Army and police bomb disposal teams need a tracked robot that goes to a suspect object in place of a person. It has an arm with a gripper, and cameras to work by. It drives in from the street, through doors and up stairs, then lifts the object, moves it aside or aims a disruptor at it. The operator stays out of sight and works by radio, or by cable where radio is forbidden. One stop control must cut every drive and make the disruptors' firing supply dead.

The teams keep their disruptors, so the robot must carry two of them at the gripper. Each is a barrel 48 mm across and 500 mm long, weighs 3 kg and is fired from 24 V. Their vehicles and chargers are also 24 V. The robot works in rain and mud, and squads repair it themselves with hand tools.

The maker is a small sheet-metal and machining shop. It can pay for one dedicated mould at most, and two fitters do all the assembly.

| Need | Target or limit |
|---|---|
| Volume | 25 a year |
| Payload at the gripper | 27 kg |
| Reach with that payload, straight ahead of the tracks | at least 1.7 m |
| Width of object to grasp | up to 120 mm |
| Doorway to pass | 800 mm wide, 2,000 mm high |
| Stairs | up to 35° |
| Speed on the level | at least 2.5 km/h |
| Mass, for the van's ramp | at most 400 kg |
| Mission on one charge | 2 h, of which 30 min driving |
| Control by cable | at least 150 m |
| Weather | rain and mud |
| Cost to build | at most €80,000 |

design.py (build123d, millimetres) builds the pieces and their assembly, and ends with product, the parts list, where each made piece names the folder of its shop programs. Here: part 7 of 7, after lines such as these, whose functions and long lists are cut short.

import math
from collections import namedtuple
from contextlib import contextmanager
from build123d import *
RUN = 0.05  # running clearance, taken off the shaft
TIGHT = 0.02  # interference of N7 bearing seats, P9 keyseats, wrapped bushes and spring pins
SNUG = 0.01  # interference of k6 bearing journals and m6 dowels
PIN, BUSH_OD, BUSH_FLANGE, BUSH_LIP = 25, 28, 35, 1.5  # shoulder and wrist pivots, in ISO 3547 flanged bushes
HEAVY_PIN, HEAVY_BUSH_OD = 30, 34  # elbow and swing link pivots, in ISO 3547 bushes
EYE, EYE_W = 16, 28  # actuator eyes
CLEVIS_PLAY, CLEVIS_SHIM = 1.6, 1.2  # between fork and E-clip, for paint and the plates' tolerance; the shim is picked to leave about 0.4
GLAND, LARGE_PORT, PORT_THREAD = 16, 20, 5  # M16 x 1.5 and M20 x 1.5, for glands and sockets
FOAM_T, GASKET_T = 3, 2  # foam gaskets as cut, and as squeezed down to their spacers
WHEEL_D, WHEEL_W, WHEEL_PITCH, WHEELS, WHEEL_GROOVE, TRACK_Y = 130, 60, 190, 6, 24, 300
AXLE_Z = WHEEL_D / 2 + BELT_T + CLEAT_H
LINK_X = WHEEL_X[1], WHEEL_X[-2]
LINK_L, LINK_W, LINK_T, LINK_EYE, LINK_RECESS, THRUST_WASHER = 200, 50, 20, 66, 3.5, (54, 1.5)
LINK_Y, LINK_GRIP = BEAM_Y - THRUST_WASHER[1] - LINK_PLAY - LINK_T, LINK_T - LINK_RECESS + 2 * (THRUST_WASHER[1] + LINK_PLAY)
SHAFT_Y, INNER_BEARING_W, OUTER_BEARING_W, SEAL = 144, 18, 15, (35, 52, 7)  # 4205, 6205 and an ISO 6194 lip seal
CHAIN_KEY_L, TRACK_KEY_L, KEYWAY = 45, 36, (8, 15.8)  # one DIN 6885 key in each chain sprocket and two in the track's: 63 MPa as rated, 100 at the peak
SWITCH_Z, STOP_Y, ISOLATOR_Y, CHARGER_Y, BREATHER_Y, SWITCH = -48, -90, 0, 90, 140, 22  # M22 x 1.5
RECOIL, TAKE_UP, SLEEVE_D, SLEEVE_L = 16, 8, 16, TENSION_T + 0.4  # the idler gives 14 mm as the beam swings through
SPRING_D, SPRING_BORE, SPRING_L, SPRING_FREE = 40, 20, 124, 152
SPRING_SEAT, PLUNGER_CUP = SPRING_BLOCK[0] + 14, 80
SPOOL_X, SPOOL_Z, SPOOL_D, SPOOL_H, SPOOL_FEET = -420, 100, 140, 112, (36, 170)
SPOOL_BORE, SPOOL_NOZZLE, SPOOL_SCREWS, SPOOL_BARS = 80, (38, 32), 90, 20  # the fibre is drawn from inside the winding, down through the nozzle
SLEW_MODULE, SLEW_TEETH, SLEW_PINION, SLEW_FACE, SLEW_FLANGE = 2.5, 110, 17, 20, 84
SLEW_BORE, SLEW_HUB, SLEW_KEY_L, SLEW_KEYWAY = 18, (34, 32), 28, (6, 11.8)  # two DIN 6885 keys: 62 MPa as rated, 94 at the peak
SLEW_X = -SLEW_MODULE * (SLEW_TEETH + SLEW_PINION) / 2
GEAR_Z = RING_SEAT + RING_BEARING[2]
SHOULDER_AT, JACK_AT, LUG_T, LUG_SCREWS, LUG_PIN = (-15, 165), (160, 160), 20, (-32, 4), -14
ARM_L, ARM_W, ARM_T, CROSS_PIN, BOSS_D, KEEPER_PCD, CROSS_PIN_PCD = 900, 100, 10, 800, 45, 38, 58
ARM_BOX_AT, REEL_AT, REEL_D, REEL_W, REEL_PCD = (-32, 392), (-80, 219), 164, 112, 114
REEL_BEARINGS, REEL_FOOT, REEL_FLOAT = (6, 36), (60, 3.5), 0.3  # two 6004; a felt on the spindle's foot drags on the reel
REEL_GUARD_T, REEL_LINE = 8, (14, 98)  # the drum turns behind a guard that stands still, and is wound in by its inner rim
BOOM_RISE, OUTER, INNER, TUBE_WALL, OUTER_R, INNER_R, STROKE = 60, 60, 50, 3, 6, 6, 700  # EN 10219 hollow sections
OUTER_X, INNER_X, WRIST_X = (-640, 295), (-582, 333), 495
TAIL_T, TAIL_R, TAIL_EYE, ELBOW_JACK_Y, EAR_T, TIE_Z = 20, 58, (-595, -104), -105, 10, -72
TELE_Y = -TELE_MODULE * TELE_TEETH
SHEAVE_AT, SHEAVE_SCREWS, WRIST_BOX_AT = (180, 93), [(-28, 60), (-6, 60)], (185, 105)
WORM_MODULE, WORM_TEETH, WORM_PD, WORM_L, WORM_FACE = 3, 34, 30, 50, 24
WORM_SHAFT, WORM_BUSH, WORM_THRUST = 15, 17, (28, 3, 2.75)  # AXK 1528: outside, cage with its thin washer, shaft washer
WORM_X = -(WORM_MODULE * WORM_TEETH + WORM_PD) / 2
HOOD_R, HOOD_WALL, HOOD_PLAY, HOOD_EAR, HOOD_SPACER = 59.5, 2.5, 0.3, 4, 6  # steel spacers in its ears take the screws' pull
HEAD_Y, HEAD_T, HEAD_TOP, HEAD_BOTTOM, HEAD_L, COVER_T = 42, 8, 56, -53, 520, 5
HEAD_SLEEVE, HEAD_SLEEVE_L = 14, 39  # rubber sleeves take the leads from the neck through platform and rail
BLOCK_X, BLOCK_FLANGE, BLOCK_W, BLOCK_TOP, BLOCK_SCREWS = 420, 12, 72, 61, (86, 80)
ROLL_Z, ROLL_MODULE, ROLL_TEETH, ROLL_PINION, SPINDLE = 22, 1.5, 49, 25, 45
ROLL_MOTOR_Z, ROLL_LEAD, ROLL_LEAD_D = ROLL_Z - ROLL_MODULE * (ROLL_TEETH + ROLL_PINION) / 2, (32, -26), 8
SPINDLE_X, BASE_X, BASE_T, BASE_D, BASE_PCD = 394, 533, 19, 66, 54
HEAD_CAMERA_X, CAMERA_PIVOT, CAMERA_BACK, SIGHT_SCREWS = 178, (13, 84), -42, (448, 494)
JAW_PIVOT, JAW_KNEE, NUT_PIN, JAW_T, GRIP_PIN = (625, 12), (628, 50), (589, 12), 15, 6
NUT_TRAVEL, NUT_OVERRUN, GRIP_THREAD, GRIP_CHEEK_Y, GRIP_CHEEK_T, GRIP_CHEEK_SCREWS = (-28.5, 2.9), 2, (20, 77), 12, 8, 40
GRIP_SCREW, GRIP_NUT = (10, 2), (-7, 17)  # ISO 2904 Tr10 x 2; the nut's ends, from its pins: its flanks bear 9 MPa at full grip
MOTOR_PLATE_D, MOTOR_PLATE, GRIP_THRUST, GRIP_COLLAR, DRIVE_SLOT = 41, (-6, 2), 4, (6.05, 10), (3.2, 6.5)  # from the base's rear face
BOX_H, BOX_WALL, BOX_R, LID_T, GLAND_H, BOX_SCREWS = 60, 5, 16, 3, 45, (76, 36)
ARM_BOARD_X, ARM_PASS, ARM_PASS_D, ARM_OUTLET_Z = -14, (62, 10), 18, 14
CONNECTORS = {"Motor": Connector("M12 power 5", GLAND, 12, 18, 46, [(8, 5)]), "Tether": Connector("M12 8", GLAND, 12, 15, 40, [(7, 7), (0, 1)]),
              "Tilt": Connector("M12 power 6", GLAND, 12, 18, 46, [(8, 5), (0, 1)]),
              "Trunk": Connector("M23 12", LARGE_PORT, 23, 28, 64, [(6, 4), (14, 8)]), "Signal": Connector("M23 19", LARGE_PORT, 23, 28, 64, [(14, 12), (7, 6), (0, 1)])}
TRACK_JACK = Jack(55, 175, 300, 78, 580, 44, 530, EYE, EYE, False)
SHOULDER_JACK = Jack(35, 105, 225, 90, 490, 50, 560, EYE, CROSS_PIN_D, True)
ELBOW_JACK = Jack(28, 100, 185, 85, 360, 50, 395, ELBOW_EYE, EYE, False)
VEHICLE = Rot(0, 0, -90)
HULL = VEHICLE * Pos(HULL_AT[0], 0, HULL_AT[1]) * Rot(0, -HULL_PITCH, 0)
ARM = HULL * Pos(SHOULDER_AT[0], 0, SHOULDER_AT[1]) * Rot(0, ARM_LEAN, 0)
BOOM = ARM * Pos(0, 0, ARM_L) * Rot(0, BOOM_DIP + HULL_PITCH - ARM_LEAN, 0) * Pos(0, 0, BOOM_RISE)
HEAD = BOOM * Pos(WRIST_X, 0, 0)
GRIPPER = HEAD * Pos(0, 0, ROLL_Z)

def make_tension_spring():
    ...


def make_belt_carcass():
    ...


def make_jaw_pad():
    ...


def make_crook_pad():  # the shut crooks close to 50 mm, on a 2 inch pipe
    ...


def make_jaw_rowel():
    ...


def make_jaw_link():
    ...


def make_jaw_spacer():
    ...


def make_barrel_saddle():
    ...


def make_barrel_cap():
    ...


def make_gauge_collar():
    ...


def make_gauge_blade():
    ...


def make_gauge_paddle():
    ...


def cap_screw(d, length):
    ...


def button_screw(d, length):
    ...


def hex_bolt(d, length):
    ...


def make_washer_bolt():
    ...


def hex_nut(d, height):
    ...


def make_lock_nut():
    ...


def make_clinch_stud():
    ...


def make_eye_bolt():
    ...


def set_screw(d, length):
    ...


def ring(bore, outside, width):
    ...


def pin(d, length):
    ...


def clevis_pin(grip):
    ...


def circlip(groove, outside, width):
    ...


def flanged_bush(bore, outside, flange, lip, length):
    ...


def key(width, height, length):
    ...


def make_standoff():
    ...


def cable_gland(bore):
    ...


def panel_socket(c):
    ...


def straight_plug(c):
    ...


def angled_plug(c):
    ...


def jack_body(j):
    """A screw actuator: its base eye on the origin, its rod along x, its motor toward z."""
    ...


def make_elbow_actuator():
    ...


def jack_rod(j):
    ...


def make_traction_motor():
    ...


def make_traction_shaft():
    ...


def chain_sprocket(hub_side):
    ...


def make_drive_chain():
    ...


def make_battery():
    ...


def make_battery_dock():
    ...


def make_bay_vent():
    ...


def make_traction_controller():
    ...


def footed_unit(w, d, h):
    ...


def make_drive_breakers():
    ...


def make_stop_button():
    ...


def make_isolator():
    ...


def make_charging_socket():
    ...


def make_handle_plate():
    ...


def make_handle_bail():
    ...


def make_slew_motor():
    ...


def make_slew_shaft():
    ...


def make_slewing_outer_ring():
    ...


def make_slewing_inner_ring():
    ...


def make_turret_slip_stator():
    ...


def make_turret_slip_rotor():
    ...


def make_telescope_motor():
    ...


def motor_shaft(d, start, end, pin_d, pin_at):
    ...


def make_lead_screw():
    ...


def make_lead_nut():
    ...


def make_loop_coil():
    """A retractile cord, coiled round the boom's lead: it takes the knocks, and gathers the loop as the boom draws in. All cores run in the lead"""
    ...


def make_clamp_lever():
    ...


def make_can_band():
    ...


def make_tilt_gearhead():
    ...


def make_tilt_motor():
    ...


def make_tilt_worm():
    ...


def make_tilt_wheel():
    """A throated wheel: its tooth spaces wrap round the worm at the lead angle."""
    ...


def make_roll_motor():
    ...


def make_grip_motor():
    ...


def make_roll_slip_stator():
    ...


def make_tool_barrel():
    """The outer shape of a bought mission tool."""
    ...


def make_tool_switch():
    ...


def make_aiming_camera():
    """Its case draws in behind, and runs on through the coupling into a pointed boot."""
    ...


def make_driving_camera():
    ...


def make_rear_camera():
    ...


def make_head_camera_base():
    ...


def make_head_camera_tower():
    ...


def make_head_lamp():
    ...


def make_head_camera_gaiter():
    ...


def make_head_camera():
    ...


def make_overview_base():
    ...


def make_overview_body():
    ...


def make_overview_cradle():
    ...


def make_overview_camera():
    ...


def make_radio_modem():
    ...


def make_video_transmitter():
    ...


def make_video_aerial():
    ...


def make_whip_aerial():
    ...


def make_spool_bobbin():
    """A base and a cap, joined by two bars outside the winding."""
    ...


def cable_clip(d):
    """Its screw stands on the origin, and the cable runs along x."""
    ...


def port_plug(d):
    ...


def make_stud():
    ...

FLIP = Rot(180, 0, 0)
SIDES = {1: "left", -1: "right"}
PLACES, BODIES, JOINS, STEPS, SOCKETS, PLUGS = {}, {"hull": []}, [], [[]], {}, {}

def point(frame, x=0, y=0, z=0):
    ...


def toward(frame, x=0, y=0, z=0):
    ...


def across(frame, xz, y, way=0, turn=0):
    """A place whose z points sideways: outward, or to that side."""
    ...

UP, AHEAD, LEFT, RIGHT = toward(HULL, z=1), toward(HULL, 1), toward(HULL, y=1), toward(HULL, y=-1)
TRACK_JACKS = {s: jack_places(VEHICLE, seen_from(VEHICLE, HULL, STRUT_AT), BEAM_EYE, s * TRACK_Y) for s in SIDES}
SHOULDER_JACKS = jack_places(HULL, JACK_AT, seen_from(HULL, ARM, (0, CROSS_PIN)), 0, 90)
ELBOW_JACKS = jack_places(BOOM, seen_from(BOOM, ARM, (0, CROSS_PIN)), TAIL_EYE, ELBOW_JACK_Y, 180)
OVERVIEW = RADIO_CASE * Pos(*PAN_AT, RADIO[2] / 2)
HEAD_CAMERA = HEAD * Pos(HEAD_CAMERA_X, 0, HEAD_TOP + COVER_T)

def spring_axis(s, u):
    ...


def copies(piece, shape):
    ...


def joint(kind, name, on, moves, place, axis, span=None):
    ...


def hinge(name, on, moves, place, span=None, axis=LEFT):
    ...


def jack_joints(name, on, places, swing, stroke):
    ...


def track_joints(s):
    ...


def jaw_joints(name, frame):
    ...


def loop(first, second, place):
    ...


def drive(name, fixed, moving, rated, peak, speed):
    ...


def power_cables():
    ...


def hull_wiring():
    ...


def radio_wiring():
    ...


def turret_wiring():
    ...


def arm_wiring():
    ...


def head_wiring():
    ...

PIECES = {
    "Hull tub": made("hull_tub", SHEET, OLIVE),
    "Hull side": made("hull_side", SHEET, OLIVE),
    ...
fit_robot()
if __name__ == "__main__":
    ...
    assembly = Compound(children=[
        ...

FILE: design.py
        *copies("Jaw pad", make_jaw_pad()),  # Jaw pad
        *copies("Crook pad", make_crook_pad()),  # Crook pad
        *copies("Jaw rowel", make_jaw_rowel()),  # Jaw rowel
        *copies("Jaw link", make_jaw_link()),  # Jaw link
        *copies("Jaw spacer", make_jaw_spacer()),  # Jaw spacer
        *copies("Barrel saddle", make_barrel_saddle()),  # Barrel saddle
        *copies("Barrel cap", make_barrel_cap()),  # Barrel cap
        *copies("Gauge collar", make_gauge_collar()),  # Gauge collar
        *copies("Gauge blade", make_gauge_blade()),  # Gauge blade
        *copies("Gauge paddle", make_gauge_paddle()),  # Gauge paddle
        *copies("Traction motor", make_traction_motor()),  # Traction motor
        *copies("Traction motor shaft", make_traction_shaft()),  # Traction motor shaft
        *copies("Shaft sprocket", chain_sprocket(1)),  # Shaft sprocket
        *copies("Motor sprocket", chain_sprocket(-1)),  # Motor sprocket
        *copies("Drive chain", make_drive_chain()),  # Drive chain
        *copies("Shaft seal", ring(*SEAL)),  # Shaft seal
        *copies("Battery", make_battery()),  # Battery
        *copies("Battery dock", make_battery_dock()),  # Battery dock

        *copies("Traction controller", make_traction_controller()),  # Traction controller
        *copies("Contactor", footed_unit(52, 56, 58)),  # Contactor
        *copies("Main fuse", footed_unit(40, 56, 26)),  # Main fuse
        *copies("Drive breakers", make_drive_breakers()),  # Drive breakers
        *copies("Stop button", make_stop_button()),  # Stop button
        *copies("Isolator", make_isolator()),  # Isolator
        *copies("Charging socket", make_charging_socket()),  # Charging socket
        *copies("Handle plate", make_handle_plate()),  # Handle plate
        *copies("Handle bail", make_handle_bail()),  # Handle bail
        *copies("Track actuator", jack_body(TRACK_JACK)),  # Track actuator
        *copies("Track actuator rod", jack_rod(TRACK_JACK)),  # Track actuator rod
        *copies("Shoulder actuator", jack_body(SHOULDER_JACK)),  # Shoulder actuator
        *copies("Shoulder actuator rod", jack_rod(SHOULDER_JACK)),  # Shoulder actuator rod
        *copies("Elbow actuator", make_elbow_actuator()),  # Elbow actuator
        *copies("Elbow actuator rod", jack_rod(ELBOW_JACK)),  # Elbow actuator rod
        *copies("Slew motor", make_slew_motor()),  # Slew motor
        *copies("Slew motor shaft", make_slew_shaft()),  # Slew motor shaft
        *copies("Slewing outer ring", make_slewing_outer_ring()),  # Slewing outer ring
        *copies("Slewing inner ring", make_slewing_inner_ring()),  # Slewing inner ring
        *copies("Turret slip ring", make_turret_slip_stator()),  # Turret slip ring
        *copies("Turret slip ring rotor", make_turret_slip_rotor()),  # Turret slip ring rotor
        *copies("Telescope motor", make_telescope_motor()),  # Telescope motor
        *copies("Telescope motor shaft", motor_shaft(15, -46, 20, 5, -28)),  # Telescope motor shaft
        *copies("Lead screw", make_lead_screw()),  # Lead screw
        *copies("Lead screw nut", make_lead_nut()),  # Lead screw nut
        *copies("Clamp lever", make_clamp_lever()),  # Clamp lever
        *copies("Eye bolt", make_eye_bolt()),  # Eye bolt
        *copies("Can band", make_can_band()),  # Can band
        *copies("Tilt gearhead", make_tilt_gearhead()),  # Tilt gearhead
        *copies("Tilt motor", make_tilt_motor()),  # Tilt motor
        *copies("Tilt motor shaft", motor_shaft(WORM_SHAFT, -41.5, 72, 4, 20.5)),  # Tilt motor shaft
        *copies("Tilt worm", make_tilt_worm()),  # Tilt worm
        *copies("Tilt wheel", make_tilt_wheel()),  # Tilt wheel
        *copies("Roll motor", make_roll_motor()),  # Roll motor
        *copies("Roll motor shaft", motor_shaft(12, -15, 33, 4, 18)),  # Roll motor shaft
        *copies("Grip motor", make_grip_motor()),  # Grip motor
        *copies("Grip motor shaft", motor_shaft(8, -18, 5, 3, -1)),  # Grip motor shaft
        *copies("Roll slip ring", make_roll_slip_stator()),  # Roll slip ring
        *copies("Roll slip ring rotor", pin(7.94, 44)),  # Roll slip ring rotor
        *copies("Tool barrel", make_tool_barrel()),  # Tool barrel
        *copies("Tool switch", make_tool_switch()),  # Tool switch
        *copies("Aiming camera", make_aiming_camera()),  # Aiming camera
        *copies("Driving camera", make_driving_camera()),  # Driving camera
        *copies("Rear camera", make_rear_camera()),  # Rear camera
        *copies("Head camera base", make_head_camera_base()),  # Head camera base
        *copies("Head camera tower", make_head_camera_tower()),  # Head camera tower
        *copies("Head lamp", make_head_lamp()),  # Head lamp
        *copies("Head camera gaiter", make_head_camera_gaiter()),  # Head camera gaiter
        *copies("Head camera", make_head_camera()),  # Head camera
        *copies("Overview base", make_overview_base()),  # Overview base
        *copies("Overview body", make_overview_body()),  # Overview body
        *copies("Overview cradle", make_overview_cradle()),  # Overview cradle
        *copies("Overview camera", make_overview_camera()),  # Overview camera
        *copies("Radio modem", make_radio_modem()),  # Radio modem
        *copies("Video transmitter", make_video_transmitter()),  # Video transmitter
        *copies("Video aerial", make_video_aerial()),  # Video aerial
        *copies("Whip aerial", make_whip_aerial()),  # Whip aerial
        *copies("Spool bobbin", make_spool_bobbin()),  # Spool bobbin
        *copies("Spool fibre", ring(SPOOL_BORE, SPOOL_D - 0.4, SPOOL_H)),  # Spool fibre
        *copies("Reel line", ring(124, 142, REEL_LINE[1] - REEL_LINE[0])),  # Reel line
        *copies("Loop coil", make_loop_coil()),  # Loop coil
        *copies("Small gland", cable_gland(5.8)),  # Small gland
        *copies("Camera gland", cable_gland(4.8)),  # Camera gland
        *copies("Gland", cable_gland(9.2)),  # Gland
        *copies("Motor socket", panel_socket(CONNECTORS["Motor"])),  # Motor socket
        *copies("Motor plug", straight_plug(CONNECTORS["Motor"])),  # Motor plug
        *copies("Motor elbow plug", angled_plug(CONNECTORS["Motor"])),  # Motor elbow plug
        *copies("Tilt socket", panel_socket(CONNECTORS["Tilt"])),  # Tilt socket
        *copies("Tilt plug", straight_plug(CONNECTORS["Tilt"])),  # Tilt plug
        *copies("Tether socket", panel_socket(CONNECTORS["Tether"])),  # Tether socket
        *copies("Tether plug", straight_plug(CONNECTORS["Tether"])),  # Tether plug
        *copies("Trunk socket", panel_socket(CONNECTORS["Trunk"])),  # Trunk socket
        *copies("Trunk plug", straight_plug(CONNECTORS["Trunk"])),  # Trunk plug
        *copies("Signal socket", panel_socket(CONNECTORS["Signal"])),  # Signal socket
        *copies("Signal elbow plug", angled_plug(CONNECTORS["Signal"])),  # Signal elbow plug
        *copies("Cable clip 5", cable_clip(5)),  # Cable clip 5
        *copies("Cable clip 7", cable_clip(7)),  # Cable clip 7
        *copies("Cable clip 6", cable_clip(6)),  # Cable clip 6
        *copies("Cable clip 8", cable_clip(8)),  # Cable clip 8
        *copies("Blanking plug", port_plug(LARGE_PORT)),  # Blanking plug
        *copies("Standoff", make_standoff()),  # Standoff
        *copies("Bush 25x21", flanged_bush(PIN, BUSH_OD, BUSH_FLANGE, BUSH_LIP, 21.5)),  # Bush 25x21
        *copies("Bush 25x16", flanged_bush(PIN, BUSH_OD, BUSH_FLANGE, BUSH_LIP, 16.5)),  # Bush 25x16
        *copies("Bush 30x26", flanged_bush(HEAVY_PIN, HEAVY_BUSH_OD, 42, 2, 26)),  # Bush 30x26
        *copies("Bush 30x15", ring(HEAVY_PIN, HEAVY_BUSH_OD + TIGHT, 15)),  # Bush 30x15
        *copies("Bush 15x10", ring(WORM_SHAFT + RUN, WORM_BUSH + TIGHT, 10)),  # Bush 15x10
        *copies("Thrust washer", ring(HEAVY_PIN + 0.25, *THRUST_WASHER)),  # Thrust washer
        *copies("Bearing 61809 inner", ring(45, 50, 7)),  # Bearing 61809 inner
        *copies("Bearing 61809 outer", ring(50.1, 58, 7)),  # Bearing 61809 outer
        *copies("Bearing 7002 inner", ring(15, 20.4, 9)),  # Bearing 7002 inner
        *copies("Bearing 7002 outer", ring(20.5, 32, 9)),  # Bearing 7002 outer
        *copies("Bearing 4205 inner", ring(25, 33.6, INNER_BEARING_W)),  # Bearing 4205 inner
        *copies("Bearing 4205 outer", ring(33.7, 52, INNER_BEARING_W)),  # Bearing 4205 outer
        *copies("Thrust bearing 15 cage", ring(WORM_SHAFT + 0.1, *WORM_THRUST[:2])),  # Thrust bearing 15 cage
        *copies("Thrust bearing 15 washer", ring(WORM_SHAFT, *WORM_THRUST[::2])),  # Thrust bearing 15 washer
        *copies("Thrust bearing 12 cage", ring(12.1, 26, GRIP_THRUST - 1)),  # Thrust bearing 12 cage
        *copies("Thrust bearing 12 washer", ring(12, 26, 1)),  # Thrust bearing 12 washer
        *copies("Thrust bearing 10 cage", ring(10.1, 24, GRIP_THRUST - 1)),  # Thrust bearing 10 cage
        *copies("Thrust bearing 10 washer", ring(10, 24, 1)),  # Thrust bearing 10 washer
        *copies("Key 8x7x45", key(8, 7, CHAIN_KEY_L)),  # Key 8x7x45
        *copies("Key 8x7x36", key(8, 7, TRACK_KEY_L)),  # Key 8x7x36
        *copies("Key 6x6x28", key(6, 6, SLEW_KEY_L)),  # Key 6x6x28
        *copies("Shoulder clevis pin", clevis_pin(EYE_W + 0.4 + 2 * LUG_T)),  # Shoulder clevis pin
        *copies("Elbow clevis pin", clevis_pin(EYE_W + 0.4 + 2 * EAR_T)),  # Elbow clevis pin
        *copies("Clevis shim", ring(EYE + 0.1, 22, CLEVIS_SHIM)),  # Clevis shim
        *copies("Tension spring", make_tension_spring()),  # Tension spring
        *copies("Circlip 45", circlip(42.5, 52, 1.75)),  # Circlip 45
        *copies("Spring pin 3x12", pin(3 + TIGHT, 12)),  # Spring pin 3x12
        *copies("Spring pin 4x20", pin(4 + TIGHT, 20)),  # Spring pin 4x20
        *copies("Spring pin 5x10", pin(5 + TIGHT, 10)),  # Spring pin 5x10
        *copies("Spring pin 5x30", pin(5 + TIGHT, 30)),  # Spring pin 5x30
        *copies("Spring pin 6x20", pin(6 + TIGHT, 20)),  # Spring pin 6x20
        *copies("Spring pin 6x44", pin(6 + TIGHT, 44)),  # Spring pin 6x44
        *copies("Spring pin 8x14", pin(8 + TIGHT, 14)),  # Spring pin 8x14
        *copies("Spring pin 8x30", pin(8 + TIGHT, 30)),  # Spring pin 8x30
        *copies("Dowel 6x24", pin(6 + SNUG, 24)),  # Dowel 6x24
        *copies("Dowel 6x40", pin(6 + SNUG, 40)),  # Dowel 6x40
        *copies("Dowel 8x40", pin(8 + SNUG, 40)),  # Dowel 8x40
        *copies("Spacer M4", ring(4.3, 7, GASKET_T)),  # Spacer M4
        *copies("Spacer M4x4", ring(4.3, HOOD_SPACER, HOOD_EAR)),  # Spacer M4x4
        *copies("Spacer M5", ring(5.3, 8, GASKET_T)),  # Spacer M5
        *copies("Cable sleeve 14", ring(HEAD_SLEEVE - 4, HEAD_SLEEVE + 0.2, HEAD_SLEEVE_L)),  # Cable sleeve 14
        *copies("Cable sleeve 8", ring(ROLL_LEAD_D - 1.8, ROLL_LEAD_D + 0.2, BLOCK_FLANGE)),  # Cable sleeve 8
        *copies("Cable sleeve 18", ring(14, ARM_PASS_D + 0.2, BOX_WALL + ARM_W - ARM_T)),  # Cable sleeve 18
        *copies("Panel nut", hex_nut(SWITCH, 3)),  # Panel nut
        *copies("Breather", port_plug(GLAND)),  # Breather
        *copies("Bay vent", make_bay_vent()),  # Bay vent
        *copies("Belt carcass", make_belt_carcass()),  # Belt carcass
        *copies("Idler washer", ring(10.5, 25, 2.5)),  # Idler washer
        *copies("Clamp washer", ring(10.5, 40, 5)),  # Clamp washer
        *copies("Large washer M6", ring(6.4, 24, 1.6)),  # Large washer M6
        *copies("Large washer M8", ring(8.4, 30, 2)),  # Large washer M8
        *copies("Hub washer", ring(10.5, 25, 4)),  # Hub washer
        *copies("Shaft washer", ring(8.4, 40, 3)),  # Shaft washer
        *copies("Bearing 6004 inner", ring(20, 27, 12)),  # Bearing 6004 inner
        *copies("Bearing 6004 outer", ring(27.1, 42, 12)),  # Bearing 6004 outer
        *copies("Bearing 6205 inner", ring(25, 33.6, OUTER_BEARING_W)),  # Bearing 6205 inner
        *copies("Bearing 6205 outer", ring(33.7, 52, OUTER_BEARING_W)),  # Bearing 6205 outer
        *copies("Nut M16", hex_nut(16, 14.8)),  # Nut M16
        *copies("Lock nut M5", make_lock_nut()),  # Lock nut M5
        *copies("Washer M5", ring(5.3, 10, 1)),  # Washer M5
        *copies("Washer M10", ring(10.5, 20, 2)),  # Washer M10
        *copies("Clinch stud M5x15", make_clinch_stud()),  # Clinch stud M5x15
        *copies("Nut M6", hex_nut(6, 5.2)),  # Nut M6
        *copies("E-clip", circlip(12, 23, 1.3)),  # E-clip
        *copies("Stud M12x36", make_stud()),  # Stud M12x36
        *copies("Washer bolt M8x55", make_washer_bolt()),  # Washer bolt M8x55
        *copies("Bolt M10x25", hex_bolt(10, 25)),  # Bolt M10x25
        *copies("Bolt M10x80", hex_bolt(10, 80)),  # Bolt M10x80
        *copies("Bolt M10x90", hex_bolt(10, 90)),  # Bolt M10x90
        *copies("Button screw M4x8", button_screw(4, 8)),  # Button screw M4x8
        *copies("Button screw M4x10", button_screw(4, 10)),  # Button screw M4x10
        *copies("Button screw M4x12", button_screw(4, 12)),  # Button screw M4x12
        *copies("Button screw M4x16", button_screw(4, 16)),  # Button screw M4x16
        *copies("Button screw M5x10", button_screw(5, 10)),  # Button screw M5x10
        *copies("Button screw M5x12", button_screw(5, 12)),  # Button screw M5x12
        *copies("Button screw M5x14", button_screw(5, 14)),  # Button screw M5x14
        *copies("Screw M3x6", cap_screw(3, 6)),  # Screw M3x6
        *copies("Screw M3x10", cap_screw(3, 10)),  # Screw M3x10
        *copies("Screw M3x12", cap_screw(3, 12)),  # Screw M3x12
        *copies("Screw M4x16", cap_screw(4, 16)),  # Screw M4x16
        *copies("Screw M4x25", cap_screw(4, 25)),  # Screw M4x25
        *copies("Screw M4x30", cap_screw(4, 30)),  # Screw M4x30
        *copies("Screw M4x50", cap_screw(4, 50)),  # Screw M4x50
        *copies("Screw M5x10", cap_screw(5, 10)),  # Screw M5x10
        *copies("Screw M5x14", cap_screw(5, 14)),  # Screw M5x14
        *copies("Screw M5x30", cap_screw(5, 30)),  # Screw M5x30
        *copies("Screw M5x45", cap_screw(5, 45)),  # Screw M5x45
        *copies("Screw M5x60", cap_screw(5, 60)),  # Screw M5x60
        *copies("Screw M6x10", cap_screw(6, 10)),  # Screw M6x10
        *copies("Screw M6x14", cap_screw(6, 14)),  # Screw M6x14
        *copies("Screw M6x16", cap_screw(6, 16)),  # Screw M6x16
        *copies("Screw M6x20", cap_screw(6, 20)),  # Screw M6x20
        *copies("Screw M6x25", cap_screw(6, 25)),  # Screw M6x25
        *copies("Screw M6x35", cap_screw(6, 35)),  # Screw M6x35
        *copies("Screw M6x45", cap_screw(6, 45)),  # Screw M6x45
        *copies("Screw M8x16", cap_screw(8, 16)),  # Screw M8x16
        *copies("Screw M8x20", cap_screw(8, 20)),  # Screw M8x20
        *copies("Screw M8x25", cap_screw(8, 25)),  # Screw M8x25
        *copies("Screw M8x30", cap_screw(8, 30)),  # Screw M8x30
        *copies("Screw M8x60", cap_screw(8, 60)),  # Screw M8x60
        *copies("Screw M10x25", cap_screw(10, 25)),  # Screw M10x25
        *copies("Screw M10x30", cap_screw(10, 30)),  # Screw M10x30
        *copies("Screw M10x35", cap_screw(10, 35)),  # Screw M10x35
        *copies("Screw M10x130", cap_screw(10, 130)),  # Screw M10x130
        *copies("Screw M10x100", cap_screw(10, 100)),  # Screw M10x100
        *copies("Screw M12x35", cap_screw(12, 35)),  # Screw M12x35
        *copies("Screw M12x40", cap_screw(12, 40)),  # Screw M12x40
        *copies("Screw M12x50", cap_screw(12, 50)),  # Screw M12x50
        *copies("Set screw M5x5", set_screw(5, 5)),  # Set screw M5x5
    ])
    product = {
        "name": "Tracked bomb disposal robot",
        "yearly": 25,
        "pieces": PIECES,
        "bodies": BODIES,
        "joins": JOINS,
        "order": STEPS[0],
        "joints": [
            *track_joints(1), *track_joints(-1),
            hinge("slew", "hull", "turret", HULL * Pos(0, 0, GEAR_Z / 2), (-180, 180), UP),
            hinge("slew pinion", "hull", "slew pinion", HULL * Pos(SLEW_X, 0, 0), axis=UP),
            hinge("shoulder", "turret", "arm", ARM, (-77, 33)),
            *jack_joints("shoulder", "turret", SHOULDER_JACKS, (-71, 36), (-95, 192)),
            {**hinge("reel", "arm", "reel", across(ARM, REEL_AT, -ARM_W / 2 - sum(REEL_BEARINGS) / 2)), "holds_by": ["Reel felt-1", "Cable reel-1"]},
            hinge("elbow", "arm", "boom", ARM * Pos(0, 0, ARM_L), (-55, 65)),
            *jack_joints("elbow", "arm", ELBOW_JACKS, (-61, 61), (-85, 98)),
            joint("slide", "telescope", "boom", "inner boom", BOOM, toward(BOOM, 1), (0, STROKE)),
            hinge("lead screw", "boom", "lead screw", BOOM * Pos(OUTER_X[0] - TAIL_T, 0, 0), axis=toward(BOOM, -1)),
            hinge("telescope motor", "boom", "telescope motor", BOOM * Pos(OUTER_X[0], TELE_Y, 0), axis=toward(BOOM, -1)),
            hinge("line sheave", "boom", "sheave", across(BOOM, SHEAVE_AT, 8)),
            hinge("wrist tilt", "inner boom", "head", HEAD, (-90, 90)),
            hinge("worm", "inner boom", "worm", HEAD * Pos(WORM_X, 0, 0), axis=toward(HEAD, z=1)),
            hinge("wrist roll", "head", "spindle", GRIPPER * Pos(HEAD_L, 0, 0), axis=toward(HEAD, 1)),
            hinge("roll pinion", "head", "roll pinion", HEAD * Pos(BLOCK_X, 0, ROLL_MOTOR_Z), axis=toward(HEAD, 1)),
            joint("slide", "grip", "spindle", "grip nut", GRIPPER * Pos(NUT_PIN[0], 0, 0), toward(HEAD, 1), NUT_TRAVEL),
            hinge("grip screw", "spindle", "grip screw", GRIPPER * Pos(BASE_X, 0, 0), axis=toward(HEAD, -1)),
            *jaw_joints("upper", GRIPPER), *jaw_joints("lower", GRIPPER * FLIP),
            hinge("head camera pan", "head", "head camera pan", HEAD_CAMERA, (-170, 170), toward(HEAD, z=1)),
            hinge("head camera tilt", "head camera pan", "head camera", HEAD_CAMERA * Pos(CAMERA_PIVOT[0], 0, CAMERA_PIVOT[1]), (-90, 30)),
            hinge("overview pan", "hull", "overview pan", OVERVIEW, (-170, 170), UP),
            hinge("overview tilt", "overview pan", "overview camera", OVERVIEW * Pos(0, 0, 76), (-75, 75)),
        ],
        "loops": [
            *[loop(f"{name} rear link", f"{name} beam", across(VEHICLE, (LINK_X[0], AXLE_Z), s * (LINK_Y + LINK_T / 2))) for s, name in SIDES.items()],
            *[loop(f"{name} rod", f"{name} beam", TRACK_JACKS[s][1]) for s, name in SIDES.items()],
            loop("shoulder rod", "arm", SHOULDER_JACKS[1]),
            loop("elbow rod", "boom", ELBOW_JACKS[1]),
            loop("upper link", "upper jaw", across(GRIPPER, JAW_KNEE, 0, 1)),
            loop("lower link", "lower jaw", across(GRIPPER * FLIP, JAW_KNEE, 0, 1)),
        ],
        "couples": [
            *[{"follows": f"{name} motor", "drive": f"{name} track", "between": [f"Motor sprocket-{n}", f"Shaft sprocket-{n}"], "belt": f"Drive chain-{n}"} for n, name in enumerate(SIDES.values(), 1)],
            *[{"follows": f"{name} {wheel}", "drive": f"{name} track", "between": [BODIES[f"{name} {wheel}"][0], f"Track sprocket-{n}"], "belt": f"Track belt-{n}"}
              for n, name in enumerate(SIDES.values(), 1) for wheel in ("idler", *[f"wheel {k + 1}" for k in range(WHEELS)])],
            {"follows": "slew pinion", "drive": "slew", "ratio": -SLEW_TEETH / SLEW_PINION, "between": ["Slew pinion-1", "Slew gear-1"]},
            {"follows": "lead screw", "drive": "telescope", "ratio": 360 / 4, "between": ["Lead screw-1", "Lead screw nut-1"], "unit": True},
            {"follows": "telescope motor", "drive": "lead screw", "ratio": -1, "between": ["Telescope gear-2", "Telescope gear-1"]},
            {"follows": "worm", "drive": "wrist tilt", "ratio": -WORM_TEETH, "between": ["Tilt worm-1", "Tilt wheel-1"]},
            {"follows": "roll pinion", "drive": "wrist roll", "ratio": -ROLL_TEETH / ROLL_PINION, "between": ["Roll pinion-1", "Roll gear-1"]},
            {"follows": "grip screw", "drive": "grip", "ratio": 360 / GRIP_SCREW[1], "between": ["Grip screw-1", "Grip nut-1"]},
        ],
        "springs": [{"copy": f"Tension spring-{n}", "from": ["hull", point(spring_axis(s, SPRING_SEAT))], "to": [f"{name} idler slide", point(spring_axis(s, SPRING_SEAT + SPRING_L))]}
                    for n, (s, name) in enumerate(SIDES.items(), 1)],
        "slings": [["Loop coil-1", "boom", "inner boom"]],
        "stops": [
            *[{"joint": f"{name} tensioner", "at": -RECOIL, "between": [f"Idler plate-{n}", f"Guide sleeve-{2 * n}"]} for n, name in enumerate(SIDES.values(), 1)],
            {"joint": "telescope", "at": 0, "between": ["Lead screw nut-1", "Tail plate-1"]},
            {"joint": "telescope", "at": STROKE, "between": ["Lead screw nut-1", "Lead screw-1"]},
            {"joint": "grip", "at": NUT_TRAVEL[0], "between": ["Dowel 6x40-1", "Gripper cheek-1"]},
            {"joint": "grip", "at": NUT_TRAVEL[1], "between": ["Jaw pad-1", "Jaw pad-2"]},
        ],
        # Tracks, shoulder, elbow, tilt and roll have brakes; the other drives hold by a self-locking screw or worm
        "drives": [
            *[drive(f"{name} track", f"Traction motor-{n}", f"Traction motor shaft-{n}", 88, 140, 670) for n, name in enumerate(SIDES.values(), 1)],
            *[drive(f"{name} geometry", f"Track actuator-{n}", f"Track actuator rod-{n}", 500, 600, 8) for n, name in enumerate(SIDES.values(), 1)],  # 3500 N on 173 mm
            drive("slew", "Slew motor-1", "Slew motor shaft-1", 300, 450, 14),
            drive("shoulder", "Shoulder actuator-1", "Shoulder actuator rod-1", 2800, 3100, 3.3),  # 22 kN on 132 mm reaching forward; 1630 N m folded right back, where the load asks 1340
            drive("elbow", "Elbow actuator-1", "Elbow actuator rod-1", 1080, 1200, 5.7),  # 22 kN on 49 mm at the ends of its range, where load and friction ask 930; twice that midway
            drive("telescope", "Telescope motor-1", "Telescope motor shaft-1", 4000, 4500, 10),  # at full reach and load the slides take 1600 N greased, and 3200 N run dry
            drive("wrist tilt", "Tilt gearhead-1", "Tilt motor shaft-1", 320, 400, 3.5),  # running: 0.2 N m at 4000 rpm and 5 A, x 200 x 60% in the gearhead, x 34 x 40% in the greased worm; the peak takes 6 A
            drive("wrist roll", "Roll motor-1", "Roll motor shaft-1", 28, 42, 60),
            drive("grip", "Grip motor-1", "Grip motor shaft-1", 3100, 3400, 2.5),  # at the nut, set by the current limit; 500 N at the pads
            drive("head camera pan", "Head camera base-1", "Head camera tower-1", 2, 3, 30),
            drive("head camera tilt", "Head camera tower-1", "Head camera-1", 2, 3, 30),
            drive("overview pan", "Overview base-1", "Overview body-1", 2, 3, 30),
            drive("overview tilt", "Overview body-1", "Overview cradle-1", 2, 3, 30),
        ],
        # Load chart, by the outreach from the slew axis of whichever of gripper, wrist and elbow stands farthest out. Every case has 1.5 times the moment against tipping:
        #   ahead, beams forward   27 kg at full reach, 2.5 m
        #   ahead, beams back      27 kg to 1.6 m, 12 kg to 2.2 m
        #   astern                 27 kg to 1.5 m, 12 kg to 2.0 m
        #   to either side         27 kg to 1.1 m, 12 kg to 1.6 m, 2 kg to 2.4 m, empty jaws at full reach; it then stands on a cross-fall of 7 degrees
        # The main board keeps to it by the joints' sensors and the shoulder's current, shortens it on a slope by its tilt sensor, and rolls the wrist between fitted barrels only with the jaws shut
        "tools": [{"on": "Gripper base-1", "at": point(GRIPPER, 700), "payload_kg": 27}],
        "harnesses": [*power_cables(), *hull_wiring(), *radio_wiring(), *turret_wiring(), *arm_wiring(), *head_wiring()],
        "spec": {"grams": 315000, "volts": 24},
        "show": [
            {"move": {"left track": 360, "right track": 360, "slew": -25, "overview pan": -40, "wrist roll": 180}, "seconds": 1.5},
            {"move": {"shoulder": 15, "elbow": 8, "telescope": 400, "wrist tilt": 10, "grip": NUT_TRAVEL[0], "head camera tilt": 12}, "seconds": 1.6},
            {"move": {"grip": 0}, "seconds": 0.6},
            {"move": {"shoulder": -25, "slew": 30, "overview pan": 30}, "seconds": 1.6},
        ],
    }
